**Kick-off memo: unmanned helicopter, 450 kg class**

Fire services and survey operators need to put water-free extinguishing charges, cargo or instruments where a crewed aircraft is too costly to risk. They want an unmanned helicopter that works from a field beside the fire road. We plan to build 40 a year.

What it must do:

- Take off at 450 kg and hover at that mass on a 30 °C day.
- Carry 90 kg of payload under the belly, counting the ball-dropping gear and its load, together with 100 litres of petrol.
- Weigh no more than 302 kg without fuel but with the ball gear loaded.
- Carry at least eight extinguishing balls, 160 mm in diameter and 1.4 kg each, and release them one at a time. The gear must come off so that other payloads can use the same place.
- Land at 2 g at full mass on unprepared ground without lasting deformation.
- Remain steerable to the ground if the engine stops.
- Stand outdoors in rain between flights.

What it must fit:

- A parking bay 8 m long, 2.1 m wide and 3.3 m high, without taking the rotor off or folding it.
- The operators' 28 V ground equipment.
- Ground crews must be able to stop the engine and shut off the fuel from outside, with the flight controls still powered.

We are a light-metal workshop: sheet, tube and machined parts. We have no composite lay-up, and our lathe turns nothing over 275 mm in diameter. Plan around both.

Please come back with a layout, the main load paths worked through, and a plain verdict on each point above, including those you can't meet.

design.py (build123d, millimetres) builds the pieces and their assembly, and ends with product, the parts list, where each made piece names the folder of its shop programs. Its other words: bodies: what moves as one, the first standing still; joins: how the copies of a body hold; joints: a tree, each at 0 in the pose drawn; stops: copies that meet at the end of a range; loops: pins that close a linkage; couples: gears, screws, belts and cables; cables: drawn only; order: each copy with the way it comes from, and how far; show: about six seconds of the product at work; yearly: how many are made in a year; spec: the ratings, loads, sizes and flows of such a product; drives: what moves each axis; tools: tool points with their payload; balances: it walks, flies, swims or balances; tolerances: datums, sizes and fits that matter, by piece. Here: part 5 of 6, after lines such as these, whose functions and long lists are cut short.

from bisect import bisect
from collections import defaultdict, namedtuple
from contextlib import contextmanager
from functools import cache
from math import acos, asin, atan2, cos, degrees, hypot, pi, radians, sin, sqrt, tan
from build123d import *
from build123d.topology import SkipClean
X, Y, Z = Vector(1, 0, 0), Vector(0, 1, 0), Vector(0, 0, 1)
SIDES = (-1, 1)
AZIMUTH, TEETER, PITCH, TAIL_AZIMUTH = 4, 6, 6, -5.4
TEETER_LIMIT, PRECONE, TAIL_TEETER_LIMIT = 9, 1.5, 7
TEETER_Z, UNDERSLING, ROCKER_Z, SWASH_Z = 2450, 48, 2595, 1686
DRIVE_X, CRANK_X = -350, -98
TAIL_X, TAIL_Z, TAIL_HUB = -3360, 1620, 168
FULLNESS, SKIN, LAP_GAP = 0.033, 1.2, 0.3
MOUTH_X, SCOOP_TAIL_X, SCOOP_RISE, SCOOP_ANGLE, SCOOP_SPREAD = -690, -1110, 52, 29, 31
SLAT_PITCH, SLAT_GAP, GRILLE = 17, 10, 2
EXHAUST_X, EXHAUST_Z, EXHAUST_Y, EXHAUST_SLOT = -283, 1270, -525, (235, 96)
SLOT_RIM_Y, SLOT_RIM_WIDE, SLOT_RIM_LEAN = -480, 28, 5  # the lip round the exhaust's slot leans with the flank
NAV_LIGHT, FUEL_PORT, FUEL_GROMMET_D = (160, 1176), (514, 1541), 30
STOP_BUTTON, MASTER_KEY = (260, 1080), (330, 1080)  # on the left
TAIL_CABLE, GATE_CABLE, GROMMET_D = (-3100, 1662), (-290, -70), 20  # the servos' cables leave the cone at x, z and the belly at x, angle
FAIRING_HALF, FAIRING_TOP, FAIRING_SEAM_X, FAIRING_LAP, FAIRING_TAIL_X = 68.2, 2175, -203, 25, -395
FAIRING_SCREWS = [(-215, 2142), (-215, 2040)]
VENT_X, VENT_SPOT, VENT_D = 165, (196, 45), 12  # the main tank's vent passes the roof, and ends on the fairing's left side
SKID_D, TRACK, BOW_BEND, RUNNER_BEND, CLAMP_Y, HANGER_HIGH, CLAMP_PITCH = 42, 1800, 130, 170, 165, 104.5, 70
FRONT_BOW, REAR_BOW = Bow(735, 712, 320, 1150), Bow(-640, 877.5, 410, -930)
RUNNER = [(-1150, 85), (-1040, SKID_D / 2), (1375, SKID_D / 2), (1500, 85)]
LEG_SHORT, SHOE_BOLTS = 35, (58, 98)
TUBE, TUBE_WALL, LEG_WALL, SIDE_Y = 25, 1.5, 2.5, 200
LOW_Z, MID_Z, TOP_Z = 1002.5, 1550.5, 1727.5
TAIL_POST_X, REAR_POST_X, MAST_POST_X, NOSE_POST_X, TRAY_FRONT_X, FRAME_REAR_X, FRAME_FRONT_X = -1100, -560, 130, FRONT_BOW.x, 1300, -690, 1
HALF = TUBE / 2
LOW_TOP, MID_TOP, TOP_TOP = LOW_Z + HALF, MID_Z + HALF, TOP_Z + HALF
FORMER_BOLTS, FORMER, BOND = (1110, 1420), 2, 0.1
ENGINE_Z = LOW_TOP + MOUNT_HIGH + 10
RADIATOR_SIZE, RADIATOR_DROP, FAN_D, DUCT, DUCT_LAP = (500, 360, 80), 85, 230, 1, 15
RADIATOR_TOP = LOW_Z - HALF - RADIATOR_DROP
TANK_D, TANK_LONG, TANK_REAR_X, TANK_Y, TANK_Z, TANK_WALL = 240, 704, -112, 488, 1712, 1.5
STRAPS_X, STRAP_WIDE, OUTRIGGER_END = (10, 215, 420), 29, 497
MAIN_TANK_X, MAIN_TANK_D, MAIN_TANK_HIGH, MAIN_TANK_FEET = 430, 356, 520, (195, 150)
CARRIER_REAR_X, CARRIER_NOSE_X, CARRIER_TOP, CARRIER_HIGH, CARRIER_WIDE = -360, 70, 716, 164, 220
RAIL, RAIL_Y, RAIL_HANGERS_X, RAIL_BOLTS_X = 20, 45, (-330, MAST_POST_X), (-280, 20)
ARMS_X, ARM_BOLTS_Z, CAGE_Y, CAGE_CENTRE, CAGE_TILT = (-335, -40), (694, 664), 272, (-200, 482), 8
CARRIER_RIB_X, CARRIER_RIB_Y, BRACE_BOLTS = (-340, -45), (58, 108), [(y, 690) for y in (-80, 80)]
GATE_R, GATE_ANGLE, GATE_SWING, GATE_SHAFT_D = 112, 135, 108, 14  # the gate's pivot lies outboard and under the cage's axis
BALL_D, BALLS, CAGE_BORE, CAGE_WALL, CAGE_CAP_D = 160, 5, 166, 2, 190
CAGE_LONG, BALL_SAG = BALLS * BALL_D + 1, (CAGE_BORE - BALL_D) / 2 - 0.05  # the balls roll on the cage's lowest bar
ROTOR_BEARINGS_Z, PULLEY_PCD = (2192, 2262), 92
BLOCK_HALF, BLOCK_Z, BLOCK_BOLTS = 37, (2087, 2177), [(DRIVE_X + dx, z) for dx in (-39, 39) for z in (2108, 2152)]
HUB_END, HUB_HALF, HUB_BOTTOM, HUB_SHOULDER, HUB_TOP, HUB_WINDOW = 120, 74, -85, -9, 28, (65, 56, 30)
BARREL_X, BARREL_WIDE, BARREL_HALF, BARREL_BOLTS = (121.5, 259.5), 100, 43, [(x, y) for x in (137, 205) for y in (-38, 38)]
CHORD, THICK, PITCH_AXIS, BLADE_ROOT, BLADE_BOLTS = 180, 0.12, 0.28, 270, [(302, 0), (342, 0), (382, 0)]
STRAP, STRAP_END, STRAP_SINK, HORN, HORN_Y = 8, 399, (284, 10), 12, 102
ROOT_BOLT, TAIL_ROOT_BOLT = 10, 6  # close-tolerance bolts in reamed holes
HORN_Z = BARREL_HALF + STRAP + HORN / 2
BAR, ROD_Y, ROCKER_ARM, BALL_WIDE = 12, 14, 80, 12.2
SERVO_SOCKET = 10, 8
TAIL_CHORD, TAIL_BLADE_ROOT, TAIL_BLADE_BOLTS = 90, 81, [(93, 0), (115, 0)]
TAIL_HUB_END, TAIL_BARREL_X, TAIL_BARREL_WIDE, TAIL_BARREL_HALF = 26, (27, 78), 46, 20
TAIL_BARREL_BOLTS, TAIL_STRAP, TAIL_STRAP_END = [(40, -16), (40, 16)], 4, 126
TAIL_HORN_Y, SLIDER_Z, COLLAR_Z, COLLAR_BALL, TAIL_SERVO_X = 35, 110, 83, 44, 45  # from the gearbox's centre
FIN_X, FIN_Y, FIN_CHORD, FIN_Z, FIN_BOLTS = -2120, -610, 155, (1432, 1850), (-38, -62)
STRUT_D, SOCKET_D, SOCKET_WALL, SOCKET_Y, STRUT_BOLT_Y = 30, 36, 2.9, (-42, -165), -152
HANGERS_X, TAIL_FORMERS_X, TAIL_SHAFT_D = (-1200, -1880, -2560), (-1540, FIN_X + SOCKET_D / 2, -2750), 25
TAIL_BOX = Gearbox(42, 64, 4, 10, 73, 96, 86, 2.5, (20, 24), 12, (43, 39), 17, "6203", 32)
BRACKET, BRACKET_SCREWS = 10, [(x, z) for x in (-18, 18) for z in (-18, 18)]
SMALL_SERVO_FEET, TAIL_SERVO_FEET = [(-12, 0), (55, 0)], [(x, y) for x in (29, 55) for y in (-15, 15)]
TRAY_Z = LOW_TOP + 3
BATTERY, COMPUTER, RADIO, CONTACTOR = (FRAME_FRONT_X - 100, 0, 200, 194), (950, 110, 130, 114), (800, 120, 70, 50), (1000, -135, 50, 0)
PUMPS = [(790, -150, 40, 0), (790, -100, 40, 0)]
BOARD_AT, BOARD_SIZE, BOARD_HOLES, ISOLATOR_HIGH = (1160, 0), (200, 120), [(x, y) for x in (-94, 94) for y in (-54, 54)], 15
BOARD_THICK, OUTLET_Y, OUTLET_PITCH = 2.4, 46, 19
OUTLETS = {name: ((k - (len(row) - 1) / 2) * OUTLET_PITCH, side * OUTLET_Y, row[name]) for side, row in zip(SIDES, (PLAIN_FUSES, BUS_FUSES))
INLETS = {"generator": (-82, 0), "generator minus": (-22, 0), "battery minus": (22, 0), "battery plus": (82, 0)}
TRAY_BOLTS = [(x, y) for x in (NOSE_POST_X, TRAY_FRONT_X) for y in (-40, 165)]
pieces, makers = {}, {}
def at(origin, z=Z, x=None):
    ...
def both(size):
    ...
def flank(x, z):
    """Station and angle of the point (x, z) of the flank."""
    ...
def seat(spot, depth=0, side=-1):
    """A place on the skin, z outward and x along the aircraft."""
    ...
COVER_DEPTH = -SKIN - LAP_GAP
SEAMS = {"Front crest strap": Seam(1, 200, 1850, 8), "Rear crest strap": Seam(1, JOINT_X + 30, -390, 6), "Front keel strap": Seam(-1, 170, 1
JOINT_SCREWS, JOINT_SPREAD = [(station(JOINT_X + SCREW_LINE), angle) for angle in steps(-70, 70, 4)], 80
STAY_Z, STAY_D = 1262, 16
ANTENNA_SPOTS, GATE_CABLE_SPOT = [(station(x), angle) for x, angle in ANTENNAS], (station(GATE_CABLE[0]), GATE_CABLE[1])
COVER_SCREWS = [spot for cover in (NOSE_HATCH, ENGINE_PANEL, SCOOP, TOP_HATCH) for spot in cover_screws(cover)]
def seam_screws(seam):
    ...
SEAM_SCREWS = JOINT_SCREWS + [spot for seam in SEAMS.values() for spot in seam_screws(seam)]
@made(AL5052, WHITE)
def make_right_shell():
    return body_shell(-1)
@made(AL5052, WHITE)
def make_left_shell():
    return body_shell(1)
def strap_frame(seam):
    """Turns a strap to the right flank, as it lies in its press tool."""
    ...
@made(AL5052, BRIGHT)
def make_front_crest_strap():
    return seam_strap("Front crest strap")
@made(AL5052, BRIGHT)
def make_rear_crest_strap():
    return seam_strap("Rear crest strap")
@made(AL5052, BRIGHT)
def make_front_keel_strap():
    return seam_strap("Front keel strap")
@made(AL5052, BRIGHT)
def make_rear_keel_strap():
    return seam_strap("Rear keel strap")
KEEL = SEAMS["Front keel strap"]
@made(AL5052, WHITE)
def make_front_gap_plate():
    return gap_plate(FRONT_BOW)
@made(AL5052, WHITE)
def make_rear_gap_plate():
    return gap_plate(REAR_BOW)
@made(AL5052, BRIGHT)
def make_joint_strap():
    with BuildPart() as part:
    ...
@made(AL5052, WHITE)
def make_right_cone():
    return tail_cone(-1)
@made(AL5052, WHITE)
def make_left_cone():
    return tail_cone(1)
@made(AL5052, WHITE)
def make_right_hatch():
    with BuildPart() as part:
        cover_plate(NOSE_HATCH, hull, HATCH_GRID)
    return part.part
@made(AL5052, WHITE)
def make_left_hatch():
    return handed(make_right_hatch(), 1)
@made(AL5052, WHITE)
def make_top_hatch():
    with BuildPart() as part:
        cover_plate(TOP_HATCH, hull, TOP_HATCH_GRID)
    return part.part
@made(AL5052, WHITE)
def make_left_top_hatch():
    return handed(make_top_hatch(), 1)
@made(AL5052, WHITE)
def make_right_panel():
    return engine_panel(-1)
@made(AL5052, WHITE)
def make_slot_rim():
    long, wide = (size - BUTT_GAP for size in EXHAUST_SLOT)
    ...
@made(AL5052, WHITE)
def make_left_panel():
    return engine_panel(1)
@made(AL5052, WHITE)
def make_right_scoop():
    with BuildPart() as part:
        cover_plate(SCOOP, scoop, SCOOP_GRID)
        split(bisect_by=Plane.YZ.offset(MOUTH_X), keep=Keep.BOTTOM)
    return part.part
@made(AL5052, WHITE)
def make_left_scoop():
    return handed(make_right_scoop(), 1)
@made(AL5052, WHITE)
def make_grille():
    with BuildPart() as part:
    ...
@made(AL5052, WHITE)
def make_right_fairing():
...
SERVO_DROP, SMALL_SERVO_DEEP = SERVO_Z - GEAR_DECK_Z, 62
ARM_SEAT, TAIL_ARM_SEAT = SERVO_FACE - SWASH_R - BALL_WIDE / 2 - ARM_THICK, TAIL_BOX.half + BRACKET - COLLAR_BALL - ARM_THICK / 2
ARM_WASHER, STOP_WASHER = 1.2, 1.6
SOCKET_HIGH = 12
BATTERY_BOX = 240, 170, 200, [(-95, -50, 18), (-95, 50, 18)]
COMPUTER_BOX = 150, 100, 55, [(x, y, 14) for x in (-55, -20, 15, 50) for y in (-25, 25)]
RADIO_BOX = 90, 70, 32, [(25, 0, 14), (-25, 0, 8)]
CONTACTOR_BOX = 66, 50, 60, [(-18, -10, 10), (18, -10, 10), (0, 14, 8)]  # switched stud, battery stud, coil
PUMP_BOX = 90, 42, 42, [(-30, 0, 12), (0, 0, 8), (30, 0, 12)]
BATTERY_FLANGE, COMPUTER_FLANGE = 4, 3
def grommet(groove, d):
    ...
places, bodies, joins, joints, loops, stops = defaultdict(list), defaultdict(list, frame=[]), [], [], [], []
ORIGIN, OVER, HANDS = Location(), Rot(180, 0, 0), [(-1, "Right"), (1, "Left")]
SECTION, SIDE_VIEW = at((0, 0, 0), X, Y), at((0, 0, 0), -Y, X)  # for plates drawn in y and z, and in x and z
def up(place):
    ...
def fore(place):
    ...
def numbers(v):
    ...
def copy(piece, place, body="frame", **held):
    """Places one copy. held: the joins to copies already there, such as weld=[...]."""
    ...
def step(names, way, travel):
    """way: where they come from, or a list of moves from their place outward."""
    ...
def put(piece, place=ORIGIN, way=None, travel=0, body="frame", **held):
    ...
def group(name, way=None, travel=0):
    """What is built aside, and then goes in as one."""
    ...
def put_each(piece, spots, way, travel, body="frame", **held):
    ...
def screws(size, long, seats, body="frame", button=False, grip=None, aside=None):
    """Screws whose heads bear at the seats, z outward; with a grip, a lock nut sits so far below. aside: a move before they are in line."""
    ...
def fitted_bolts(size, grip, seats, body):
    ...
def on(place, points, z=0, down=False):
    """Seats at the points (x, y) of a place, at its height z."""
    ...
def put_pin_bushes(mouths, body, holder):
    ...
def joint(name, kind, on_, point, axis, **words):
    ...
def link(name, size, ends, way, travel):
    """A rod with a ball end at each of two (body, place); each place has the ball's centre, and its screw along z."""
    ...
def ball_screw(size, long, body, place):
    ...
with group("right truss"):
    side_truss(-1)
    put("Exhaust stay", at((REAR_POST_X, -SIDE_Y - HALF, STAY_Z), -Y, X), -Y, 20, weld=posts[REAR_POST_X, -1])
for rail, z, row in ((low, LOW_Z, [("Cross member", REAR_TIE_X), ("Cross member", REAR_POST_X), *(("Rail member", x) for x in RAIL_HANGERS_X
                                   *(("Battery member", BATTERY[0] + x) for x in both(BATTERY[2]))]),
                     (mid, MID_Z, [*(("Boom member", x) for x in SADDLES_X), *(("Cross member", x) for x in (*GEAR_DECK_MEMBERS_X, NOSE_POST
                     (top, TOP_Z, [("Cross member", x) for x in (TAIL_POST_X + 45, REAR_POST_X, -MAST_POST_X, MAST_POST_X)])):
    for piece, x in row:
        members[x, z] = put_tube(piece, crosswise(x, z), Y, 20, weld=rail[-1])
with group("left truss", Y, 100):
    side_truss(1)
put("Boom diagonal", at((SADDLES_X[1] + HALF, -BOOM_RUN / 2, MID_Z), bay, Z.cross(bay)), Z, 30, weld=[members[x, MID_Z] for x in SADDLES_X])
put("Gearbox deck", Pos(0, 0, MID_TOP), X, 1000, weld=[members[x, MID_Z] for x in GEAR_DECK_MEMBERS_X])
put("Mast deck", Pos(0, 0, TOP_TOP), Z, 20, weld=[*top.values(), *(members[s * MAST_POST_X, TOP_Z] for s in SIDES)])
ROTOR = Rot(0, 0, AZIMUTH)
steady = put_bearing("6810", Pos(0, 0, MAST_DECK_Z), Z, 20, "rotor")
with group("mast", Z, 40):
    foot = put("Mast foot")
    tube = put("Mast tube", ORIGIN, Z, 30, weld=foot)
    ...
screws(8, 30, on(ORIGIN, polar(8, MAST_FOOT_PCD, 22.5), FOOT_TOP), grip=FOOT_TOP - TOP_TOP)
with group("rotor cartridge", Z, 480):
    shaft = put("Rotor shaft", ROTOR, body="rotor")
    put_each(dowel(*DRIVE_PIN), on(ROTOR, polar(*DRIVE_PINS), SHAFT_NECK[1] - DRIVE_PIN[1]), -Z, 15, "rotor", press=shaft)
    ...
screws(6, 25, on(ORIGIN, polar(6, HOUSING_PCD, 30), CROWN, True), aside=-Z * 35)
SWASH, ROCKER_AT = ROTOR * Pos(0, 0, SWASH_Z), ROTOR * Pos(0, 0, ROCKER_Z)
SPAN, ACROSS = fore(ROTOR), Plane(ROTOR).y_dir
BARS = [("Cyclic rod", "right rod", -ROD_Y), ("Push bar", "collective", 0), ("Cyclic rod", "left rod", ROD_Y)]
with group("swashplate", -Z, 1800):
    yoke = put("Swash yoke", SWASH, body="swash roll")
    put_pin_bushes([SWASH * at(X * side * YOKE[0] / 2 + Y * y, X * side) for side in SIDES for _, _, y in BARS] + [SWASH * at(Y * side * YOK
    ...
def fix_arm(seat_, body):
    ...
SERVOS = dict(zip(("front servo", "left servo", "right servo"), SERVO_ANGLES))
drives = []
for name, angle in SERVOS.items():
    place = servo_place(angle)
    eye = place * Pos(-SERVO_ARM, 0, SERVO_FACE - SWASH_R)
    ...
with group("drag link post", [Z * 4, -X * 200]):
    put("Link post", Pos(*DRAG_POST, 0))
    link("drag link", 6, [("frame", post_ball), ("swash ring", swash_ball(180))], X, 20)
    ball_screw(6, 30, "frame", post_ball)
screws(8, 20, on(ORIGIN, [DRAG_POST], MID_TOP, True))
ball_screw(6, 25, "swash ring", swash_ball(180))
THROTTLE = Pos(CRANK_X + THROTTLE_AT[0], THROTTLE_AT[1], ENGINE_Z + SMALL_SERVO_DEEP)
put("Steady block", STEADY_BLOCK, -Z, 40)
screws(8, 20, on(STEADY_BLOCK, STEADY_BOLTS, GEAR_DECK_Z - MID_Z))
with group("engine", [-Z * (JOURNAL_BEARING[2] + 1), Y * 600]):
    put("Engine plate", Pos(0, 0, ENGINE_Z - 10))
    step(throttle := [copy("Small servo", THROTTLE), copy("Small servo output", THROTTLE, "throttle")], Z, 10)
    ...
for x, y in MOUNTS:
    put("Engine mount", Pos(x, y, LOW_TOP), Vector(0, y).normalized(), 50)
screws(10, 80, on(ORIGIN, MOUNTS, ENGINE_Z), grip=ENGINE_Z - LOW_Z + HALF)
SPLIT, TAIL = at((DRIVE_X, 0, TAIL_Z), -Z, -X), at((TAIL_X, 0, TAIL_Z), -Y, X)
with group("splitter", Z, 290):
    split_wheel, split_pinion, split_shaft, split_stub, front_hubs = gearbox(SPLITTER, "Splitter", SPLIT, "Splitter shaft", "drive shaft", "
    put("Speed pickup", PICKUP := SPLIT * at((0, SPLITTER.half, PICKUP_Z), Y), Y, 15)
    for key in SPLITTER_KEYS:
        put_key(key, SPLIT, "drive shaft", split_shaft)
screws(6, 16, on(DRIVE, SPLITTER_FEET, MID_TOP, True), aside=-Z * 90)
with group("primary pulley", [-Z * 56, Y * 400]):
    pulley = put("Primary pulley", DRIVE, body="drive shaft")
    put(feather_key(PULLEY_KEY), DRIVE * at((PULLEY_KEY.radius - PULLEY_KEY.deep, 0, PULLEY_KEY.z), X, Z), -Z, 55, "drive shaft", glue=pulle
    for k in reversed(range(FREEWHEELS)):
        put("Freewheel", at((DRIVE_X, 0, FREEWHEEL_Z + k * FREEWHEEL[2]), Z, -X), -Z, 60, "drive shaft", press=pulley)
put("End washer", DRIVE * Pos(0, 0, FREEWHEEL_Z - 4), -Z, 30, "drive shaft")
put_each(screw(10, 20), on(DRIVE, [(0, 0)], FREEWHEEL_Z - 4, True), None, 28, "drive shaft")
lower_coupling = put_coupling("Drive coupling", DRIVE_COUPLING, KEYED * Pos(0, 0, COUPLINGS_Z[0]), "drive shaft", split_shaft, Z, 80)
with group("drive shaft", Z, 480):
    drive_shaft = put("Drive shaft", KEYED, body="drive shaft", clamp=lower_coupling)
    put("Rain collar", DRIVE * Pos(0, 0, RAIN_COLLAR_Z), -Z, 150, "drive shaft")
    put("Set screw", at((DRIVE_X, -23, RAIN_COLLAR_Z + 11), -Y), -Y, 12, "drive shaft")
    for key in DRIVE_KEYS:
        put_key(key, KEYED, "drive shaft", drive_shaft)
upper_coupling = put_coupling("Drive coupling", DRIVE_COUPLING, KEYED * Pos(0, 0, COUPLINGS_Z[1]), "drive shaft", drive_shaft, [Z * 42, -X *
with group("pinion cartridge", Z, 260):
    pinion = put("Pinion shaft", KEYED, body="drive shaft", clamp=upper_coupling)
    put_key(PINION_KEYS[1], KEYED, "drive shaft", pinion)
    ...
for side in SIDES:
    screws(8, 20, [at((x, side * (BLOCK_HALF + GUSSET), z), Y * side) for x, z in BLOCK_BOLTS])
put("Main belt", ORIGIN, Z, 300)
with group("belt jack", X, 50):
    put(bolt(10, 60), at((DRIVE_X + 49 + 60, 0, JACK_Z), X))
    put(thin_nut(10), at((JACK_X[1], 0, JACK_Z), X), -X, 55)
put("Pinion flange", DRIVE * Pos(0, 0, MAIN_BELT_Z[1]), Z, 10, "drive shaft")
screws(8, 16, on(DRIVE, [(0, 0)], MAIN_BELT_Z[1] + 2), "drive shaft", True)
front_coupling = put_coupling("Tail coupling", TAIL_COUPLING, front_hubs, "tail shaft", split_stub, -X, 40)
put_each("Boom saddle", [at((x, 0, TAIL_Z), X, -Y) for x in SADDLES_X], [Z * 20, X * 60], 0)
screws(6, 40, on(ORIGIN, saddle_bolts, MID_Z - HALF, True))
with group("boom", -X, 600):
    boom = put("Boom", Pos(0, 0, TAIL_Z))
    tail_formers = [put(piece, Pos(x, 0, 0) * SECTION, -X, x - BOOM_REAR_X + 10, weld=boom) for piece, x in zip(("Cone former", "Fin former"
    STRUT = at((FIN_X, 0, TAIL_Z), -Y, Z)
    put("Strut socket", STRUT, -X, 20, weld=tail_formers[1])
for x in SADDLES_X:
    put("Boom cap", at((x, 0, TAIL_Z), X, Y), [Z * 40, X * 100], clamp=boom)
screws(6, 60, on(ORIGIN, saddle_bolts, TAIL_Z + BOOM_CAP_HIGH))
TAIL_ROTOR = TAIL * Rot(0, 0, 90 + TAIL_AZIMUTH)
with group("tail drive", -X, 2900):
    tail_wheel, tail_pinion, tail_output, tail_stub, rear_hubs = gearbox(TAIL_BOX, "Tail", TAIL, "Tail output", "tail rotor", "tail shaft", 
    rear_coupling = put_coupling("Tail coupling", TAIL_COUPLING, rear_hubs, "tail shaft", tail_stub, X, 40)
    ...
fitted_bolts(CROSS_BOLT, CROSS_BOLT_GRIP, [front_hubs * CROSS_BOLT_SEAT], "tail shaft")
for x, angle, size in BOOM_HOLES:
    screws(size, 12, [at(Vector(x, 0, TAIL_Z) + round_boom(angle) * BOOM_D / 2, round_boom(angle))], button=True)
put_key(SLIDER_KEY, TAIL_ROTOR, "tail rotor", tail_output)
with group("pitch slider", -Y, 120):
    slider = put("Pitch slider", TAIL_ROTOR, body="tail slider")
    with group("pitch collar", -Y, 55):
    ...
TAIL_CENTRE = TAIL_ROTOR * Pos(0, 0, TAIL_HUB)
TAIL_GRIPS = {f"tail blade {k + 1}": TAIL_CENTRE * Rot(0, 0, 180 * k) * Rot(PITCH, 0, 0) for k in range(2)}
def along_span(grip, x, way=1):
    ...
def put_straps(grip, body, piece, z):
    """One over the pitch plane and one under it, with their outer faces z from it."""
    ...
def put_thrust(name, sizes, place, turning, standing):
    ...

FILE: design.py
TAIL_STACK = TAIL_BARREL_HALF + TAIL_STRAP
with group("tail head", -Y, 40):
    tail_hub = put("Tail hub", TAIL_CENTRE * at((0, 0, 0), X, Z), body="tail teeter")
    put_each(bush(TAIL_PIN, 12), [TAIL_CENTRE * at(Y * side * (TAIL_FLATS / 2 + 12.05), Y * side) for side in SIDES], None, 15, "tail teeter", press=tail_hub)
    for name, grip in TAIL_GRIPS.items():
        out = fore(grip)
        with group(name + " barrel", out, 50):
            barrel_ = put("Tail barrel", grip, body=name)
            put(bush(TAIL_SPINDLE_D, 10, 1), along_span(grip, TAIL_BARREL_X[0], -1), -out, 20, name, press=barrel_)
            put(bush(TAIL_SPINDLE_D, 10), along_span(grip, TAIL_THRUST_X), out, 40, name, press=barrel_)
        put_thrust("81104", TAIL_THRUST, along_span(grip, TAIL_THRUST_X), name, "tail teeter")
        put(slotted_nut("GUK3", TAIL_THREAD, 1, *TAIL_NUT), along_span(grip, TAIL_NUT_X), out, 20, "tail teeter")
        put(lip_seal(0, TAIL_CUP_D), along_span(grip, TAIL_BARREL_X[1] - SEAL_WIDE), out, 10, name, press=barrel_)
tail_pin = TAIL_CENTRE * at(Y * TAIL_PIN_LONG / 2, Y)
put("Tail teeter pin", tail_pin, up(tail_pin), 55, "tail rotor")
put(lock_nut(6), tail_pin * Pos(0, 0, -TAIL_PIN_LONG) * OVER, -up(tail_pin), 14, "tail rotor")
joint("tail teeter", "hinge", "tail rotor", TAIL_CENTRE.position, up(tail_pin), range=both(2 * TAIL_TEETER_LIMIT), holds_by="load")
stops += [{"joint": "tail teeter", "at": side * TAIL_TEETER_LIMIT, "between": [tail_hub, tail_output]} for side in SIDES]
for k, (name, grip) in enumerate(TAIL_GRIPS.items()):
    out = fore(grip)
    joint(name, "hinge", "tail teeter", grip.position, out, range=[-19, 19])
    half = TAIL_ROTOR * Rot(0, 0, 180 * k)
    horn = grip * at((TAIL_BARREL_X[0] - SMALL_BALL_WIDE / 2, -TAIL_HORN_Y, 0), -X)
    cross = half * at((CROSSHEAD_HALF + SMALL_BALL_WIDE / 2, -TAIL_HORN_Y, SLIDER_Z), X)
    link(name + " link", 4, [("tail slider", cross), (name, horn)], -Plane(half).y_dir, 30)
    ball_screw(4, 20, name, horn)
    ball_screw(4, 18, "tail slider", cross)
    with group(name + " root", out, 60):
        blade = put("Tail blade", grip * OVER, body=name)
        put("Tail blade cap", along_span(grip * OVER, TAIL_FOIL.end), out, 10, name, weld=blade)
        put_straps(grip, name, "Tail strap", TAIL_STACK)
        fitted_bolts(TAIL_ROOT_BOLT, 2 * TAIL_STACK, on(grip, TAIL_BLADE_BOLTS, -TAIL_STACK, True), name)
    fitted_bolts(TAIL_ROOT_BOLT, 2 * TAIL_STACK, on(grip, TAIL_BARREL_BOLTS, TAIL_STACK), name)

TAIL_SERVO = TAIL * at((TAIL_SERVO_X, -TAIL_BOX.half - BRACKET, COLLAR_Z), Y, X)
collar_ball = TAIL * at((0, -COLLAR_BALL, COLLAR_Z), -Y, X)
put("Servo bracket", underside := TAIL * at((0, -TAIL_BOX.half, 0), -Y, X), -Z, 10)
screws(5, 20, on(underside, BRACKET_SCREWS, BRACKET), button=True)
with group("tail servo", -Z, 40):
    step(tail_servo := [copy("Tail servo", TAIL_SERVO), copy("Tail servo output", TAIL_SERVO, "tail servo")], None, 0)
    with group("tail arm", Z, 15):
        tail_arm = put("Tail arm", TAIL_SERVO * Pos(0, 0, TAIL_ARM_SEAT), body="tail servo")
        step([copy("Pivot ring", collar_ball, "tail servo", press=tail_arm), copy("Pivot ball", collar_ball, "tail ball")], -Z, 15)
    fix_arm(TAIL_SERVO * Pos(0, 0, TAIL_ARM_SEAT), "tail servo")
screws(5, 20, on(TAIL_SERVO, TAIL_SERVO_FEET, BRACKET), button=True)
put("Collar pin", collar_ball * Pos(0, 0, ARM_THICK / 2 + BALL_FLOAT), -Z, 25, "tail collar")

# ---- Rotor head and blades
HUB = ROTOR * Pos(0, 0, TEETER_Z) * Rot(0, -TEETER, 0)
SPANS = {f"blade {k + 1}": HUB * Rot(0, 0, 180 * k) * SPAN_FRAME for k in range(2)}
GRIPS, STACK = {name: level * Rot(-PITCH, 0, 0) for name, level in SPANS.items()}, BARREL_HALF + STRAP
put_each("Teeter shim", [HUB * at(Y * side * (TEETER_SEAT + TEETER_BEARING[2]), Y * side) for side in SIDES], None, 10, "teeter")
with group("rotor head", Z, 260):
    put("Hub", HUB, body="teeter")
    for k, (name, grip) in enumerate(GRIPS.items()):
        out, level, underside = fore(grip), SPANS[name], HUB * Rot(0, 0, 180 * k) * Pos(0, 0, HUB_BOTTOM - STOP_THICK)
        put("Teeter stop", underside, -up(HUB), 10, "teeter")
        put_each("Stop washer", on(underside, STOP_SCREWS, 0, True), None, 5, "teeter")
        screws(6, 20, on(underside, STOP_SCREWS, -STOP_WASHER, True), "teeter", True)
        with group(name + " grip", out, 80):
            barrel_ = put("Grip barrel", grip, body=name)
            for x, way in zip(NEEDLES_X, SIDES):
                put("Needle bearing", along_span(grip, x), out * way, 75, name, press=barrel_)
            put_thrust("81210", THRUST, along_span(grip, THRUST_X), name, "teeter")
            put("Spindle", along_span(level, 0), out, 215, "teeter")
            put("Grip washer", along_span(level, HUB_END), -out, 75, "teeter")
        put("Spindle nut", along_span(level, NUT_SEAT, -1), [-out * 18, up(HUB) * 120], body="teeter")
        put(lip_seal(0, CUP_D), along_span(grip, BARREL_X[1] - SEAL_WIDE), out, 10, name, press=barrel_)
        joint(name, "hinge", "teeter", grip.position, out, range=[-14, 14])
for side in SIDES:
    cheek = HUB * at(Y * side * HUB_HALF, Y * side, X)
    put("Teeter pin", cheek, up(cheek), 55, "teeter")
    screws(5, 16, on(cheek, PIN_SCREWS, PIN_FLANGE), "teeter", True)
for _, body, y in BARS:
    put(dowel(6, 24), ROCKER_AT * at((-12, y, 0), X), SPAN, 30, body, press=bars[body])
for side in SIDES:
    face = ROCKER_AT * at(X * side * BALL_WIDE / 2, X * side, Y)
    with group(f"rocker plate {side + 1}", SPAN * side, 10):
        put_pin_bushes(on(face, ROCKER_PINS, 0, True), "rocker", put("Rocker plate", face, body="rocker"))
for k, (name, grip) in enumerate(GRIPS.items()):
    out, foil = fore(grip), grip * OVER
    with group(name + " root", out, 160):
        blade = put("Main blade", foil, body=name)
        core, skins = put("Blade core", foil, up(foil), 20, name), []
        for side in SIDES:
            start, end = (Vector(BLADE_ROOT + BLADE_LONG * (side < 0), p.X, side * p.Y) for p in SKIN_EDGES)
            skins.append(put("Blade skin", foil * at(start, (X * side).cross(end - start), X * side), up(foil) * side, 10, name, glue=[blade, core, *skins]))
        for side, piece, skin_ in zip(SIDES, ("Upper doubler", "Lower doubler"), skins):
            put(piece, foil, up(foil) * side, 10, name, glue=[blade, skin_])
        root_cap = put("Root cap", along_span(foil, BLADE_ROOT - TIP_CAP), -out, 10, name, glue=blade)
        put("Nose weight", foil * at((BLADE_ROOT - TIP_CAP, WEIGHT_Y, 0), X), -out, BLADE_LONG + 10, name, glue=root_cap)
        put("Blade cap", along_span(foil, BLADE_ROOT + BLADE_LONG), out, 10, name, glue=blade)
        put_straps(grip, name, "Blade strap", STACK)
        fitted_bolts(ROOT_BOLT, 2 * (sunk := STACK - STRAP_SINK[1]), on(grip, BLADE_BOLTS, -sunk, True), name)
    put("Pitch horn", grip * Pos(0, 0, STACK), up(grip), 15, name)
    fitted_bolts(ROOT_BOLT, 2 * STACK, on(grip, [p for p in BARREL_BOLTS if p[1] < 0], STACK), name)
    fitted_bolts(ROOT_BOLT, 2 * STACK + HORN, on(grip, [p for p in BARREL_BOLTS if p[1] > 0], STACK + HORN), name)
    half = ROCKER_AT * Rot(0, 0, 180 * k)
    horn = grip * at((0, HORN_Y, HORN_Z), -X)
    link(name + " link", 6, [("rocker", half * at(Y * ROCKER_ARM, X)), (name, horn)], Plane(half).y_dir, 50)
    ball_screw(6, 25, name, horn)
    fitted_bolts(6, BALL_WIDE + 2 * ROCKER, [half * at((BALL_WIDE / 2 + ROCKER, ROCKER_ARM, 0), X)], "rocker")

# ---- Main tank, radiator, avionics and belly carrier
MAIN_TANK = Pos(MAIN_TANK_X, 0, LOW_TOP)
LID_Z = 3 + MAIN_TANK_HIGH + 2
TANK_INLETS = [MAIN_TANK * Rot(0, 0, side * INLET_ANGLE) * at((MAIN_TANK_D / 2, 0, 3 + INLET_Z), X) for side in SIDES]
VALVE, SENDER = on(MAIN_TANK, (VALVE_AT, SENDER_AT), LID_Z + BOSS_HIGH)
TANK_VENT, RADIATOR = MAIN_TANK * Pos(*VENT_AT, LID_Z), Pos(MAIN_TANK_X, 0, RADIATOR_TOP)
rail_faces = [at((x, 0, 0), X * side, Y * side) for x, side in zip(RAIL_X, SIDES)]
for face in rail_faces:
    put("Rail hanger", face, -Z, 40)
    screws(8, 40, on(face, [(s * RAIL_Y, LOW_Z) for s in SIDES], 5), grip=5 + TUBE)
with group("main tank", Z, 620):
    floor = put("Tank floor", MAIN_TANK)
    wall = put("Main barrel", MAIN_TANK * Pos(0, 0, 3), Z, 10, weld=floor)
    put_each("Hose union", TANK_INLETS, None, 10, weld=wall)
    with group("tank lid", Z, MAIN_TANK_HIGH + 10):
        lid = put("Tank lid", MAIN_TANK * Pos(0, 0, LID_Z - 2), weld=wall)
        bosses = [put("Tank boss", spot, Z, 10, weld=lid) for spot in on(MAIN_TANK, (VALVE_AT, SENDER_AT), LID_Z)]
        put("Vent union", TANK_VENT, Z, 10, weld=lid)
        put("Dip tube", MAIN_TANK * Pos(*VALVE_AT, LID_Z - 2 - DIP_LONG), -Z, 10, weld=bosses[0])
    put("Fuel valve", VALVE, Z, 12)
    put("Level sender", SENDER, Z, 530)
put_each(hex_spacer(6, 10, RADIATOR_DROP), on(RADIATOR, TANK_FOOT_BOLTS), -Z, 10)
screws(6, 40, on(MAIN_TANK, TANK_FOOT_BOLTS, 3))
radiator = put("Radiator", RADIATOR, -Z, 100)
screws(6, 90, on(RADIATOR, TANK_FOOT_BOLTS, -RADIATOR_SIZE[2], True))
with group("duct", -Z, 30):
    plates = [put("Rear duct plate", Pos(DUCT_X[0] - DUCT, 0, 0) * SECTION, glue=radiator)]
    sides = [put("Duct side", Pos(0, side * DUCT_Y + DUCT * (side > 0), 0) * SIDE_VIEW, X, 10, weld=plates, glue=radiator) for side in SIDES]
    put("Front duct plate", Pos(DUCT_X[1], 0, 0) * SECTION, X, 10, weld=sides, glue=radiator)
UNITS = {"Radio": [RADIO], "Contactor": [CONTACTOR], "Fuel pump": PUMPS}
with group("avionics", Z, 300):
    put("Avionics tray", Pos(0, 0, LOW_TOP))
    for piece, units in UNITS.items():
        for unit in units:
            put(piece, Pos(*unit[:2], TRAY_Z), Z, 10)
            screws(4, 12, on(ORIGIN, feet(unit), LOW_TOP, True))
    for piece, at_, posts_, foot_, mount, lengths in (("Autopilot", COMPUTER[:2], feet(COMPUTER), COMPUTER_FLANGE, (4, 15, 13), (8, 8)), ("Power board", BOARD_AT, BOARD_POSTS, BOARD_THICK, (3, 10, 7), (8, 6))):
        put_each(isolator(*mount), on(ORIGIN, posts_, TRAY_Z), Z, 10)
        screws(mount[0], lengths[0], on(ORIGIN, posts_, LOW_TOP, True))
        put(piece, Pos(*at_, TRAY_Z + ISOLATOR_HIGH), Z, 10)
        screws(mount[0], lengths[1], on(ORIGIN, posts_, TRAY_Z + ISOLATOR_HIGH + foot_))
screws(5, 35, on(ORIGIN, TRAY_BOLTS, TRAY_Z), grip=TRAY_Z - LOW_Z + HALF, aside=X * 24)
put("Battery", Pos(*BATTERY[:2], LOW_TOP), Z, 10)
screws(6, 40, on(ORIGIN, feet(BATTERY), LOW_TOP + BATTERY_FLANGE), grip=BATTERY_FLANGE + TUBE)
with group("carrier", -Z, 60):
    wrap = put("Carrier wrap")
    rail_bolts = [(x, side * RAIL_Y) for x in RAIL_BOLTS_X for side in SIDES]
    put_each(clinch_nut(6), on(ORIGIN, rail_bolts, CARRIER_TOP - CARRIER_WALL, True), -Z, 10, press=wrap)
    for side in SIDES:
        cheek = put("Carrier cheek", Pos(0, side * (CARRIER_WIDE / 2 + 1.5) + 1.5, 0) * SIDE_VIEW, Y * side, 10, weld=wrap)
        arms = [put("Carrier arm", at((x - side * ARM / 2, 0, 0), X * side, Y * side), Y * side, 10, weld=cheek) for x in ARMS_X]
        put("Arm gusset", at((ARMS_X[1] + ARM / 2, side * ARM_ROOT, ARM_GUSSET_Z + ARM_GUSSET * (side < 0)), Z * side, X), X + Y * side, 10, weld=[cheek, arms[1]])
        put("Carrier rib", Pos(0, side * sum(CARRIER_RIB_Y) / 2, CARRIER_TOP), Z, 10, weld=wrap)
    with group("carrier back", -X, 10):
        back = put("Carrier back", at((CARRIER_REAR_X, 0, CARRIER_Z), -X, Y), weld=wrap)
        put_each(clinch_nut(6), [at((CARRIER_REAR_X, y, z), X) for y, z in BRACE_BOLTS], X, 10, press=back)
    put_each("Payload rail", [Pos(0, side * RAIL_Y, CARRIER_TOP + RAIL / 2) for side in SIDES], Z, 10)
    screws(6, 30, on(ORIGIN, rail_bolts, CARRIER_TOP + RAIL))
for face in rail_faces:
    screws(8, 20, on(face, [(s * RAIL_Y, CARRIER_TOP + RAIL / 2) for s in SIDES], 5))
GATE_SERVOS = {}
for side, hand in HANDS:
    cage_at = Pos(CAGE_CENTRE[0], side * CAGE_Y, CAGE_CENTRE[1]) * Rot(0, -CAGE_TILT, 0) * at(-X * CAGE_LONG / 2, X, Z)
    muzzle, gate = up(cage_at), f"{hand.lower()} gate"
    pivot = cage_at * Rot(0, 0, -side * GATE_ANGLE) * Pos(GATE_R, 0, 0)
    servo = GATE_SERVOS[side] = pivot * at(Z * GATE_SERVO_Z, -Z, -Y * side)
    laid = lambda z, thick, way: pivot * (Pos(0, 0, z) if way > 0 else Pos(0, 0, z + thick) * OVER)
    with group(f"cage {side + 1}", Y * side, 120):
        cage = put("Cage", cage_at * Rot(0, 0, 45 - CAGE_WINDOWS[0]))
        cage_lid = put("Cage lid", cage_at * Pos(0, 0, CAGE_LONG), muzzle, 10, weld=cage)
        put("Lid pin", cage_at * Pos(0, 0, CAGE_LONG + LID), muzzle, 10, weld=cage_lid)
        ring = put("Cage ring", pivot * Pos(0, 0, -RING), -muzzle, 10, weld=cage)
        put("Cage hanger", Pos(0, side * CAGE_Y + 2, 0) * SIDE_VIEW, Z, 10, weld=cage)
        put("Gate bracket", laid(GATE_SERVO_Z + SMALL_SERVO_DEEP, GATE, -side), fore(pivot), 10, weld=cage)
        put(bush(GATE_SHAFT_D, RING, GATE_FLANGE), pivot * Pos(0, 0, -RING) * OVER, -muzzle, 10, press=ring)
        with group(f"{gate} servo", fore(pivot), 40):
            step(unit := [copy("Small servo", servo), copy("Small servo output", servo, gate)], None, 0)
            put("Ball stop", laid(STOP_Z[0], STOP_Z[1] - STOP_Z[0], side), -muzzle, 12, gate)
        screws(4, 12, on(servo, SMALL_SERVO_FEET, -SMALL_SERVO_DEEP - GATE, True))
        for k in reversed(range(BALLS)):
            put("Fire ball", cage_at * Pos(-BALL_SAG, 0, GATE_Z + GATE + (k + 0.5) * BALL_D + 0.1), -muzzle, (k + 1) * BALL_D + 20)
        with group(gate, -muzzle, 200):
            gate_shaft = put("Gate shaft", pivot, body=gate)
            put("Cage gate", pivot * Pos(0, 0, GATE_Z), -muzzle, 10, gate, weld=gate_shaft)
        put("Gate clip", pivot * Pos(0, 0, GATE_GROOVE[1]) * Rot(0, 0, 180), fore(pivot), 15, gate, snap=gate_shaft)
    joint(gate, "hinge", "frame", pivot.position, muzzle * side, range=[0, GATE_SWING])
    drives.append({"joint": gate, "by": unit, "rated": 8, "peak": 24, "speed": 240})
    screws(6, 16, [at((x, side * (CAGE_Y + 2), z), Y * side) for x in ARMS_X for z in ARM_BOLTS_Z])

# ---- Formers, right shell and cone
formers = {side: [] for side in SIDES}
for piece, x, way in (("Front former", MAST_POST_X + HALF, 1), ("Rear former", REAR_POST_X - HALF - FORMER, -1)):
    for side in SIDES:
        formers[side].append(put(piece, at((x + FORMER * (side > 0), 0, 0), -X * side, -Y * side), Y * side, 60))
        screws(5, 35, [at((x + FORMER * (way > 0), side * SIDE_Y, z), X * way) for z in FORMER_BOLTS], grip=FORMER + TUBE)
nose_former = put("Nose former", Pos(TRAY_FRONT_X + HALF, 0, 0) * SECTION, -Z, 40)
screws(5, 35, [at((TRAY_FRONT_X + HALF + FORMER, y, LOW_Z), X) for y in NOSE_FORMER_BOLTS_Y], grip=FORMER + TUBE)
button, master_key = (seat(flank(*spot), 0, 1) for spot in (STOP_BUTTON, MASTER_KEY))
antennas = [seat(spot, -0.05, 1) for spot in ANTENNA_SPOTS]
shells, cones = {}, {}


def put_clinch_nuts(spots, depth, side, sheet):
    put_each(clinch_nut(4), [seat(spot, depth, side) * OVER for spot in spots], None, 5, press=sheet)


def put_seam_strap(piece, place, spots, way, skin_):
    with group(piece, way, 10):
        put_clinch_nuts(spots, 2 * SKIN + BOND + 0.05, 1, put(piece, place, glue=skin_))


with group("Right shell", -Y, 620):
    shells[-1] = put("Right shell", glue=formers[-1] + [nose_former])
    put_clinch_nuts(COVER_SCREWS, SKIN + 0.03, -1, shells[-1])
    for piece, seam in SEAMS.items():
        put_seam_strap(piece, strap_frame(seam).inverse(), seam_screws(seam), -Z * seam.way, shells[-1])
    for end in ("Front", "Rear"):
        put(f"{end} gap plate", strap_frame(KEEL).inverse(), -Z, 10, glue=f"{end} keel strap-1")
cones[-1] = put("Right cone", ORIGIN, -Y, 300, glue=tail_formers, weld=shells[-1])
with group("Left cone", Y, 300):
    cones[1] = put("Left cone", glue=tail_formers, weld=cones[-1])
    put_seam_strap("Joint strap", ORIGIN, JOINT_SCREWS, -Y, cones[1])

# ---- Skids
CLAMPS = [(bow, side) for bow in (FRONT_BOW, REAR_BOW) for side in SIDES]
put_each("Skid hanger", [at((bow.x, side * CLAMP_Y, bow.z), -Y, X) for bow, side in CLAMPS], -Z, 130)
put_each(screw(10, 30), [at((bow.x, side * CLAMP_Y, bow.z + HANGER_HIGH - 12), -Z) for bow, side in CLAMPS], -Z, 130)
bows = {}
for bow, piece in ((FRONT_BOW, "Front bow"), (REAR_BOW, "Rear bow")):
    with group(piece, -Z, 40):
        bows[bow] = put(piece)
        cushions = {(side, way): put("Skid cushion", at((bow.x, side * CLAMP_Y, bow.z), -Y * way, X), Z * way, 30, glue=bows[bow]) for side in SIDES for way in SIDES}
    for side in SIDES:
        put("Skid cap", at((bow.x, side * CLAMP_Y, bow.z), Y, X), -Z, 35, clamp=cushions[side, -1])
screws(8, 50, [at((bow.x + x, side * CLAMP_Y, bow.z - CAP_HIGH), -Z) for bow, side in CLAMPS for x in both(CLAMP_PITCH) if bow.x + x != BRACE_EYE[0]])
put("Carrier brace", ORIGIN, -Z, 20)
screws(8, 55, [at((BRACE_EYE[0], side * CLAMP_Y, BRACE_EYE[1] - BRACE), -Z) for side in SIDES])
screws(6, 12, [at((BRACE_LINE[-1].X - BRACE, y, z), -X) for y, z in BRACE_BOLTS])
for side, hand in HANDS:
    with group(f"{hand} runner", -X, 160):
        runner = put("Runner", Pos(0, side * TRACK / 2, 0))
        for bow, piece in ((FRONT_BOW, "Front shoe"), (REAR_BOW, "Rear shoe")):
            plane = shoe_plane(bow, side)
            for face in SIDES:
                put(piece, Location(plane.offset(face * (SKID_D / 2 + 2) - 2)), plane.z_dir * face, 10, weld=runner)
        for end, near in ((RUNNER[0], RUNNER[1]), (RUNNER[3], RUNNER[2])):
            way = Vector(end[0] - near[0], 0, end[1] - near[1]).normalized()
            put("Runner plug", at((end[0], side * TRACK / 2, end[1]), way), way, 20, press=runner)
    for bow in bows:
        (_, foot, rise), normal = leg(bow, side), shoe_plane(bow, side).z_dir
        screws(8, 60, [at(foot + rise * along + normal * (SKID_D / 2 + 4), normal) for along in SHOE_BOLTS], grip=SKID_D + 8)

# ---- Left shell and covers
with group("Left shell", Y, 620):
    shells[1] = put("Left shell")
    put_clinch_nuts(COVER_SCREWS, SKIN + 0.03, 1, shells[1])
screws(4, 8, [seat(spot, -0.03, 1) for spot in SEAM_SCREWS], button=True)
for side, hand in HANDS:
    lamp = seat(flank(*NAV_LIGHT), -0.1, side)
    put("Navigation light", lamp, up(lamp), 10, glue=shells[side])
    with group(f"{hand} scoop", Y * side, 60):
        scoop_ = put(f"{hand} scoop")
        put("Grille", at((MOUTH_X - 1 - GRILLE * (side < 0), 0, 0), -X * side, -Y * side), X, 10, weld=scoop_)
    put(f"{hand} hatch", ORIGIN, Y * side, 60)
    with group(f"{hand} panel", Y * side, 60):
        panel = put(f"{hand} panel")
        if side < 0:
            put("Slot rim", Pos(EXHAUST_X, SLOT_RIM_Y, EXHAUST_Z), -Y, 40, weld=panel)
    put("Top hatch" if side < 0 else "Left top hatch", ORIGIN, Y * side, 60)
    screws(4, 8, [seat(spot, COVER_DEPTH - 0.03, side) for spot in COVER_SCREWS], button=True)
    for spot, groove, size in ((flank(*FUEL_PORT), 1.8, FUEL_GROMMET_D), (GATE_CABLE_SPOT, 1.5, GROMMET_D)):
        put(grommet(groove, size), mouth := seat(spot, 0, side), up(mouth), 8, snap=shells[side])
for piece, place in (("Stop button", button), ("Master key", master_key)):
    put(piece, place, up(place), 40, snap=shells[1])
put_each("Antenna", antennas, None, 10, glue=shells[1])
put(grommet(2.6, GROMMET_D), mouth := seat(flank(*TAIL_CABLE)), up(mouth), 8, snap=cones[-1])
for side, hand in HANDS:
    put_each(hex_spacer(4, 7, 25, 5), [at((x, side * (BLOCK_HALF + GUSSET), z), Y * side) for x, z in FAIRING_SCREWS], Y * side, 10)
    put(f"{hand} fairing", ORIGIN, Y * side, 80, glue=["Right fairing-1"] * (side > 0))
put("Tank vent", vent_place(), up(vent_place()), 20, snap="Left fairing-1")
put("Fairing tail", ORIGIN, [Vector(-260, 0, 6), Z * 30])
screws(4, 10, [at((x, side * (FAIRING_HALF + SKIN), z), Y * side) for side in SIDES for x, z in FAIRING_SCREWS], button=True)

# ---- Exhaust, shoulder tanks and fin
put("Heat shield", at((REAR_POST_X, -SIDE_Y - HALF - STAY_LONG, STAY_Z), -Y, -Z), -Y, 10)
with group("exhaust", -Y, 380):
    last = put("Exhaust header")
    put("Header collar", exhaust_places()[0] * Pos(0, 0, -HEADER_COLLAR[2] - 4), up(exhaust_places()[0]), 30, weld=last)
    put("Header clamp", at((EXHAUST_X, MANIFOLD_Y + 13, EXHAUST_Z), Y, Z), Y, 25, clamp=last)  # it squeezes the header on the engine's spigot; the header's slit is left out
    lengths = ["Diffuser cone", "First segment", *["Bend segment"] * 3, "Exhaust belly", "Last segment", "Baffle cone", "Stinger", "Outlet flare"]
    for piece, place in zip(lengths, exhaust_places()):
        last = put(piece, place * Pos(0, 0, BAFFLE) * OVER if piece == "Baffle cone" else place, up(place), 10, weld=last)
        if piece == "Exhaust belly":
            centre = place * Pos(0, 0, STAY_END.position.Z)
            tab = fore(place) * (1 if STAY_END.position.X > 0 else -1)
            put("Exhaust band", at(centre.position, tab.cross(Y), tab), up(place), 100, clamp=last)
screws(8, 16, [at((REAR_POST_X, EXHAUST_Y + CHAMBER_D / 2, STAY_Z), -Y)])
for side, hand in HANDS:
    tank = at((TANK_REAR_X + 2, side * TANK_Y, TANK_Z), X, Y)
    with group(f"{hand} tank", Y * side, 70):
        wall = put("Tank barrel", tank)
        for z, way in ((-2, -X), (TANK_LONG, X)):
            put("Tank end", tank * Pos(0, 0, z), way, 10, weld=wall)
        put("Tank boss", outlet_ := tank * at((0, -TANK_D / 2, OUTLET_AT), -Y), -Z, 10, weld=wall)
        for x in STRAPS_X[::-1]:
            with group(f"{hand} cradle at {x}", -X, x - TANK_REAR_X + 20):
                band = put("Tank band", at((x, side * TANK_Y, TANK_Z), X, Y * side), clamp=wall)
                for face in SIDES:
                    put("Cradle plate", at((x + face * (HALF + 1) - side, 0, 0), X * side, Y * side), -Z, 10, weld=band)
        put("Filler", tank * at((0, TANK_D / 2, FILLER_AT), Y), Z, 12, weld=wall)
        put("Fuel cock", at(outlet_.position - Z * BOSS_HIGH, -Z, -Y * side), -Z, 12)
    screws(6, 40, [at((x + HALF + 2, side * y, MID_Z), X) for x in STRAPS_X for y in CRADLE_BOLTS_Y], grip=TUBE + 4)
FIN = at((FIN_X - PITCH_AXIS * FIN_CHORD, FIN_Y, TAIL_Z), Y, Z)
with group("fin", -Y, 130):
    strut = put("Fin strut", STRUT)
    put("Fin plate", at((FIN_X, -FIN_FACE + FIN_PLATE, TAIL_Z), -Y, X), -Y, 10, weld=strut)
    with group("fin blade", -Y, 10):
        fin = put("Fin", FIN)
        for x, way in ((FIN_FOIL.start - 2, -Z), (FIN_FOIL.end, Z)):
            put("Fin cap", along_span(FIN, x), way, 10, weld=fin)
    outside = at((FIN_X, 2 * FIN_Y + FIN_FACE, TAIL_Z), -Y, X)
    put("Fin plate", outside, -Y, 10)
    screws(5, 35, on(outside, [(x, 0) for x in FIN_BOLTS], FIN_PLATE), grip=FIN_CHORD * THICK + 2 * FIN_PLATE)
screws(6, 45, [at((FIN_X, STRUT_BOLT_Y, TAIL_Z + SOCKET_D / 2), Z)], grip=SOCKET_D, aside=X * 40)

# ---- Axes
joint("engine", "hinge", "frame", (CRANK_X, 0, ENGINE_Z), Z)
joint("throttle", "hinge", "frame", THROTTLE.position, Z, range=[0, 80])
joint("drive shaft", "hinge", "frame", (DRIVE_X, 0, TAIL_Z), Z)
joint("rotor", "hinge", "frame", (0, 0, ROTOR_BEARINGS_Z[1]), Z)
joint("teeter", "hinge", "rotor", HUB.position, ACROSS, range=[TEETER - TEETER_LIMIT, TEETER + TEETER_LIMIT], holds_by="load")
joint("collective", "slide", "rotor", SWASH.position, Z, range=[-11.5, 11.5])
joint("swash roll", "hinge", "collective", SWASH.position, SPAN, range=[-10, 10])
joint("swash pitch", "hinge", "swash roll", SWASH.position, ACROSS, range=[-10, 10])
joint("swash ring", "hinge", "swash pitch", SWASH.position, Z)
joint("rocker", "hinge", "collective", ROCKER_AT.position, SPAN, range=[-10, 10])
for _, body, y in BARS[::2]:
    joint(body, "hinge", "swash roll", (SWASH * Pos(0, y, 0)).position, SPAN, range=[-10, 10])
    loops.append({"between": [body, "rocker"], "at": numbers((ROCKER_AT * Pos(0, y, 0)).position), "axis": numbers(SPAN)})
joint("tail shaft", "hinge", "frame", (HANGERS_X[0], 0, TAIL_Z), X)

joint("tail rotor", "hinge", "frame", TAIL.position, -Y)
joint("tail slider", "slide", "tail rotor", (TAIL * Pos(0, 0, SLIDER_Z)).position, -Y, range=[-8.5, 8.5])
joint("tail collar", "hinge", "tail slider", (TAIL * Pos(0, 0, COLLAR_Z)).position, -Y)
joint("tail servo", "hinge", "frame", TAIL_SERVO.position, Z, range=[-10.7, 10.7])
joint("tail ball", "turn-slide", "tail collar", collar_ball.position, Z, range=[-BALL_FLOAT, BALL_FLOAT])
loops.append({"between": ["tail servo", "tail ball"], "type": "ball", "at": numbers(collar_ball.position), "axis": [0, 0, 1]})
stops += [{"joint": "teeter", "at": TEETER + side * TEETER_LIMIT, "between": [f"Teeter stop-{k + 1}", "Rotor shaft-1"]} for k, side in enumerate(SIDES[::-1])]
drives += [{"joint": "engine", "by": engine[:2], "rated": 121, "peak": 128, "speed": 5900 * 6}, {"joint": "throttle", "by": throttle, "rated": 8, "peak": 24, "speed": 240},
           {"joint": "tail servo", "by": tail_servo, "rated": 30, "peak": 90, "speed": 60}]


def parents_first(body="frame"):
    return [j for child in joints if child["on"] == body for j in (child, *parents_first(child["moves"]))]

def copies(piece):
    return [place * makers[piece]() for place in places[piece]]


# ======== Cables and hoses
# Main bus, 28 V, 48 A running and 78 A with three servos stalled: generator 1.5 kW (54 A), and battery 25.6 V 38 Ah through its 100 A fuse and the master contactor.
#   Both come to M5 studs of the power board (85 A), each through a bolt-down fuse there, 70 and 80 A. The contactor's coil is fed from its battery stud,
#   and the key switch outside closes its other end to the board's minus stud.
#   The starter takes its 80 A from the contactor's switched stud through its own solenoid, and an earth strap returns it. Each outlet has a blade fuse and a 23 A plug.
#   The autopilot commands the engine's control unit, and with it the solenoid, over a CAN cable; the board carries the bus's terminating resistors.
# Servos have their drivers and encoders inside; one four-core cable gives each its supply and the autopilot's CAN bus:
#   front, left and right servo 5 A running, 15 A stalled, 1.5 mm2; tail, throttle and gate servos 1.5 A running, 5 A stalled, 0.5 mm2.
# Autopilot 0.6 A and radio 0.8 A, on the same bus. The rotor speed pickup and the fuel level sender each have a three-core cable to the autopilot.
# Radiator fans 8.6 A each and navigation lights 0.15 A each, two cores, on with the main bus.
# Engine bus, 28 V 8.4 A, through the stop button: ignition and injection 4 A, two fuel pumps 2 A each, shut-off valve 0.4 A.
#   The button stops the engine and shuts the fuel in the tank; the servos stay on.
# Plugs, hose clips and the ties that hold the looms to the frame are left out
cables = []


def cable(d, *corners, finish="black rubber", bend=4):
    """Straight runs between the corners, with bends of so many diameters."""
    corners = [Vector(corner) for corner in corners]
    ways = [(b - a).normalized() for a, b in zip(corners, corners[1:])]
    points = [(corners[0], ways[0])]
    for corner, before, after in zip(corners[1:], ways, ways[1:]):
        reach = bend * d * tan(radians(before.get_angle(after)) / 2)
        points += [(corner - before * reach, before), (corner + after * reach, after)]
    cables.append({"d": d, "finish": finish, "through": [["frame", [round(c, 1) for c in p], numbers(way)] for p, way in points + [(corners[-1], ways[-1])]]})


def plug(unit, housing_, k, z):
    """From a socket of a unit on the tray, up to the height z."""
    x, y, _ = housing_[3][k]
    return [Vector(unit[0] + x, unit[1] + y, h) for h in ((LOW_TOP if unit is BATTERY else TRAY_Z + ISOLATOR_HIGH * (unit is COMPUTER)) + housing_[2] + SOCKET_HIGH, z)]


def outlet(name, z):
    x, y = (OUTLETS | INLETS)[name][:2]
    return [Vector(BOARD_AT[0] + x, BOARD_AT[1] + y, h) for h in (TRAY_Z + ISOLATOR_HIGH + BOARD_THICK, z)]


def loom(start, y, x):
    """Out through the side of the frame, and aft along it to x."""
    return start + [(start[1].X, y, start[1].Z), (x, y, start[1].Z)]


def upper_lane(y, z, x):
    """Up to the upper window of the front former, and aft to x."""
    return [(MAST_POST_X + 80, y, z), (x, y, z)]


def lead(place, long):
    """The last run into a socket whose z points outward."""
    return [place.position + up(place) * long, place.position]


servo_socket = lambda name: servo_place(SERVOS[name]) * at(Vector(*SERVO_SOCKET, -68), -Z)
cable(8, *loom(outlet("front servo", 1180), 250, 215), (215, -55, 1180), *lead(servo_socket("front servo"), 46))
for name, y, z, long in (("left servo", 282, 1168, 125), ("right servo", -282, 1156, 188)):
    turn_, end = lead(servo_socket(name), long)
    cable(8, *loom(outlet(name, z), y, 520), *upper_lane(y, 1440, turn_.X), (turn_.X, y, turn_.Z), end)
cable(5, *loom(outlet("tail servo", 1144), 296, 520), *upper_lane(296, 1420, -640), (-760, 90, 1420), (-1000, 90, 1500), (-1250, 90, 1500), (-1450, 80, TAIL_Z), (-1600, 80, TAIL_Z),
      (-2040, 0, TAIL_Z + 68), (-2800, 0, TAIL_Z + 62), (TAIL_CABLE[0] + 60, 0, TAIL_CABLE[1]), (TAIL_CABLE[0], 0, TAIL_CABLE[1]), (TAIL_CABLE[0], -COLLAR_Z, TAIL_CABLE[1]),
      *lead(TAIL_SERVO * at((71, 0, -40), X), 30))
cable(5, *loom(outlet("throttle servo", 1132), 235, 180), (180, 235, ENGINE_Z + 22), *lead(THROTTLE * at((71, 0, -40), X), 267))
cable(5, *outlet("autopilot", 1124), *plug(COMPUTER, COMPUTER_BOX, 5, 1124)[::-1])
cable(5, *outlet("radio", 1108), *plug(RADIO, RADIO_BOX, 0, 1108)[::-1])
cable(4, *loom(plug(COMPUTER, COMPUTER_BOX, 1, 1192), 308, 520), *upper_lane(308, 1400, DRIVE_X), (DRIVE_X, 308, PICKUP.position.Z), (PICKUP * Pos(0, 0, 26)).position)
for side, hand in HANDS:
    z, motor = 1105 + 5 * side, RADIATOR * at((FANS_X[side < 0], side * FAN_MOTOR[0] / 2, 50), Y * side)
    cable(5, *loom(outlet("front fan" if side < 0 else "rear fan", z), side * 262, 660), (660, side * 262, motor.position.Z), *lead(motor, 262 - FAN_MOTOR[0] / 2))
    cable(3, *loom(outlet(f"{hand.lower()} light", z + 16), side * 335, 300), *lead(seat(flank(*NAV_LIGHT), -0.1, side) * OVER, 50))
    port = seat(GATE_CABLE_SPOT, 0, side)
    inside, outside = (port.position + up(port) * way for way in (-40, 40))
    cable(4, *loom(outlet(f"{hand.lower()} gate", z - 22), side * 245, 640), (640, side * 245, 960), (inside.X + 60, side * 245, 960), inside, outside,
          (outside.X, side * 160, 720), (outside.X, side * 160, 290), *lead(GATE_SERVOS[side] * at((71, 0, -40), X), 45))
cable(6, *loom(outlet("stop button", 1176), 270, 420), *lead(button * Pos(0, 0, -32) * OVER, 40))
for side, start in zip(SIDES, (outlet("battery minus", 1225), plug(CONTACTOR, CONTACTOR_BOX, 2, 1210))):
    cable(4, *loom(start, 300, 480), *lead(master_key * Pos(0, 5 * side, -32) * OVER, 40))
cable(4, *loom(outlet("fuel valve", 1190), -222, 690), (690, -222, 1480), (690, -120, 1480), (690, -120, 1650), *lead(VALVE * Pos(0, 0, VALVE_HIGH), 38))
cable(4, *plug(COMPUTER, COMPUTER_BOX, 0, 1480), (690, 80, 1480), (690, 80, 1610), *lead(SENDER * Pos(0, 0, SENDER_HIGH), 38))
cable(6, *loom(outlet("engine", 1168), -235, 190), (190, -235, 1380), (190, 0, 1380), (CRANK_X + 80, 0, 1380))
for k, pump in enumerate(PUMPS):
    cable(4, *outlet(f"pump {k + 1}", 1100 + 8 * k), *plug(pump, PUMP_BOX, 1, 1100 + 8 * k)[::-1])
cable(9, *loom(outlet("generator", 1128), -255, 185), (185, -140, 1100), (CRANK_X, -140, 1100), (CRANK_X, -100, 1100))
cable(9, *loom(outlet("generator minus", 1146), -268, 185), (185, -152, 1118), (CRANK_X - 20, -152, 1100), (CRANK_X - 20, -99, 1100))
cable(8, *plug(BATTERY, BATTERY_BOX, 0, 1275), *plug(CONTACTOR, CONTACTOR_BOX, 1, 1275)[::-1], finish="red rubber")
cable(8, *plug(CONTACTOR, CONTACTOR_BOX, 0, 1245), *outlet("battery plus", 1245)[::-1], finish="red rubber")
cable(8, *plug(BATTERY, BATTERY_BOX, 1, 1275), *outlet("battery minus", 1275)[::-1])
cable(9, *plug(CONTACTOR, CONTACTOR_BOX, 0, 1330), (880, -145, 1330), (780, -268, 1330), (200, -268, 1330), (170, -45, 1330), (CRANK_X + 100, -45, 1330), (CRANK_X + 100, -45, ENGINE_Z + 227), finish="red rubber")
cable(9, *plug(BATTERY, BATTERY_BOX, 1, 1345), (880, -105, 1345), (780, -252, 1345), (215, -252, 1345), (185, 20, 1345), (CRANK_X + 93, 20, 1345))
cable(4, *loom(plug(COMPUTER, COMPUTER_BOX, 7, 1362), 226, 190), (190, 30, 1392), (CRANK_X + 75, 30, 1392))
cable(3, *plug(COMPUTER, COMPUTER_BOX, 6, 1450), (800, 60, 1600), *lead(antennas[0] * OVER, 50))
cable(3, *loom(plug(RADIO, RADIO_BOX, 1, 1085), 232, 830), (830, 232, 900), *lead(antennas[1] * OVER, 60))
# The tanks hold 113 litres. They are filled from outside, at the shoulder tanks, whose cocks let the fuel fall into the sealed main tank; its vent rises
# over their tops and ends outside. Both pumps draw through the dip tube and the shut-off valve, and feed the injectors
for side, inlet in zip(SIDES, TANK_INLETS):
    x, z = FUEL_PORT
    cable(15, (x, side * (TANK_Y - BARB), z), (x, side * 320, z), *lead(inlet * Pos(0, 0, UNION_HIGH), 95))
cable(9, *lead(TANK_VENT * Pos(0, 0, UNION_HIGH), 90)[::-1], (VENT_X, 0, 1700), (VENT_X, 0, 1840), *lead(vent_place() * Pos(0, 0, -14) * OVER, 48))
cable(8, *lead(VALVE * at((BARB, 0, VALVE_OUTLET), X), 116)[::-1], (680, -70, 1400), *plug(PUMPS[0], PUMP_BOX, 2, 1260)[::-1])
cable(8, *plug(PUMPS[0], PUMP_BOX, 0, 1125), *plug(PUMPS[1], PUMP_BOX, 2, 1125)[::-1])
cable(8, *plug(PUMPS[1], PUMP_BOX, 0, 1240), (790, 240, 1240), (175, 240, 1240), (175, 120, 1190), (CRANK_X + THROTTLE_AT[0] + 31, 120, ENGINE_Z + CYLINDERS_Z[0]))
# Coolant runs from one cylinder head down behind the engine, under the frame to the radiator, and back to the other head
for side, z, stub in zip(SIDES, CYLINDERS_Z, RADIATOR_STUBS):
    cable(COOLANT_BORE + 7, (CRANK_X - 317, side * 42, ENGINE_Z + z), (-520, side * 42, ENGINE_Z + z), (-520, stub[1], 940), (-120, stub[1], 940), *lead(RADIATOR * at(stub, -X), 110), bend=3.1)


if __name__ == "__main__":
    assembly = Compound(children=[
        *copies("Low longeron"),  # Low longeron
        *copies("Sleeve 10"),  # Sleeve 10
        *copies("Long post"),  # Long post
        *copies("Sleeve 5"),  # Sleeve 5
        *copies("Long diagonal"),  # Long diagonal
        *copies("Mid longeron"),  # Mid longeron
        *copies("Short post"),  # Short post
        *copies("Deck diagonal"),  # Deck diagonal
        *copies("Top longeron"),  # Top longeron
        *copies("Nose brace"),  # Nose brace
        *copies("Outrigger"),  # Outrigger
        *copies("Sleeve 6"),  # Sleeve 6
        *copies("Front leg"),  # Front leg
        *copies("Foot pad"),  # Foot pad
        *copies("Weld nut"),  # Weld nut
        *copies("Exhaust stay"),  # Exhaust stay
        *copies("Cross member"),  # Cross member
        *copies("Rail member"),  # Rail member
        *copies("Sleeve 8"),  # Sleeve 8
        *copies("Tank member"),  # Tank member
        *copies("Tray member"),  # Tray member
        *copies("Battery member"),  # Battery member
        *copies("Boom member"),  # Boom member
        *copies("Boom diagonal"),  # Boom diagonal
        *copies("Gearbox deck"),  # Gearbox deck
        *copies("Mast deck"),  # Mast deck
        *copies("Bearing 6810 inner ring"),  # Bearing 6810 inner ring
        *copies("Bearing 6810 outer ring"),  # Bearing 6810 outer ring
        *copies("Mast foot"),  # Mast foot
        *copies("Mast tube"),  # Mast tube
        *copies("Mast crown"),  # Mast crown
        *copies("Mast gusset"),  # Mast gusset
        *copies("Gusset web"),  # Gusset web
        *copies("Gusset floor"),  # Gusset floor
        *copies("Jack bar"),  # Jack bar
        *copies("Cap screw M8x30"),  # Cap screw M8x30
        *copies("Lock nut M8"),  # Lock nut M8
        *copies("Rotor shaft"),  # Rotor shaft
        *copies("Dowel 10x20"),  # Dowel 10x20
        *copies("Main pulley"),  # Main pulley
        *copies("Dowel 6x20"),  # Dowel 6x20
        *copies("Pulley rim"),  # Pulley rim
        *copies("Cap screw M5x70"),  # Cap screw M5x70
        *copies("Cap screw M8x22"),  # Cap screw M8x22
        *copies("Bearing 6012 inner ring"),  # Bearing 6012 inner ring
        *copies("Bearing 6012 outer ring"),  # Bearing 6012 outer ring
        *copies("Rotor housing"),  # Rotor housing
        *copies("Rotor spacer"),  # Rotor spacer
        *copies("Shaft nut KM12"),  # Shaft nut KM12
        *copies("Control sleeve"),  # Control sleeve
        *copies("Lower guide"),  # Lower guide
        *copies("Upper guide"),  # Upper guide
        *copies("Bearing 5005 inner ring"),  # Bearing 5005 inner ring
        *copies("Bearing 5005 outer ring"),  # Bearing 5005 outer ring
        *copies("Cap screw M6x25"),  # Cap screw M6x25
        *copies("Swash yoke"),  # Swash yoke
        *copies("Bush 6x6"),  # Bush 6x6
        *copies("Cyclic rod"),  # Cyclic rod
        *copies("Dowel 6x28"),  # Dowel 6x28
        *copies("Push bar"),  # Push bar
        *copies("Turning ring"),  # Turning ring
        *copies("Dowel 6x16"),  # Dowel 6x16
        *copies("Bearing 3816 inner ring"),  # Bearing 3816 inner ring
        *copies("Bearing 3816 outer ring"),  # Bearing 3816 outer ring
        *copies("Inner retainer"),  # Inner retainer
        *copies("Button screw M4x8"),  # Button screw M4x8
        *copies("Standing ring"),  # Standing ring
        *copies("Outer retainer"),  # Outer retainer
        *copies("Swash servo"),  # Swash servo
        *copies("Swash servo output"),  # Swash servo output
        *copies("Servo arm"),  # Servo arm
        *copies("Arm washer"),  # Arm washer
        *copies("Button screw M5x12"),  # Button screw M5x12
        *copies("Link rod M6x45"),  # Link rod M6x45
        *copies("Thin nut M6"),  # Thin nut M6
        *copies("Rod end M6 eye"),  # Rod end M6 eye
        *copies("Rod end M6 ball"),  # Rod end M6 ball
        *copies("Cap screw M6x22"),  # Cap screw M6x22
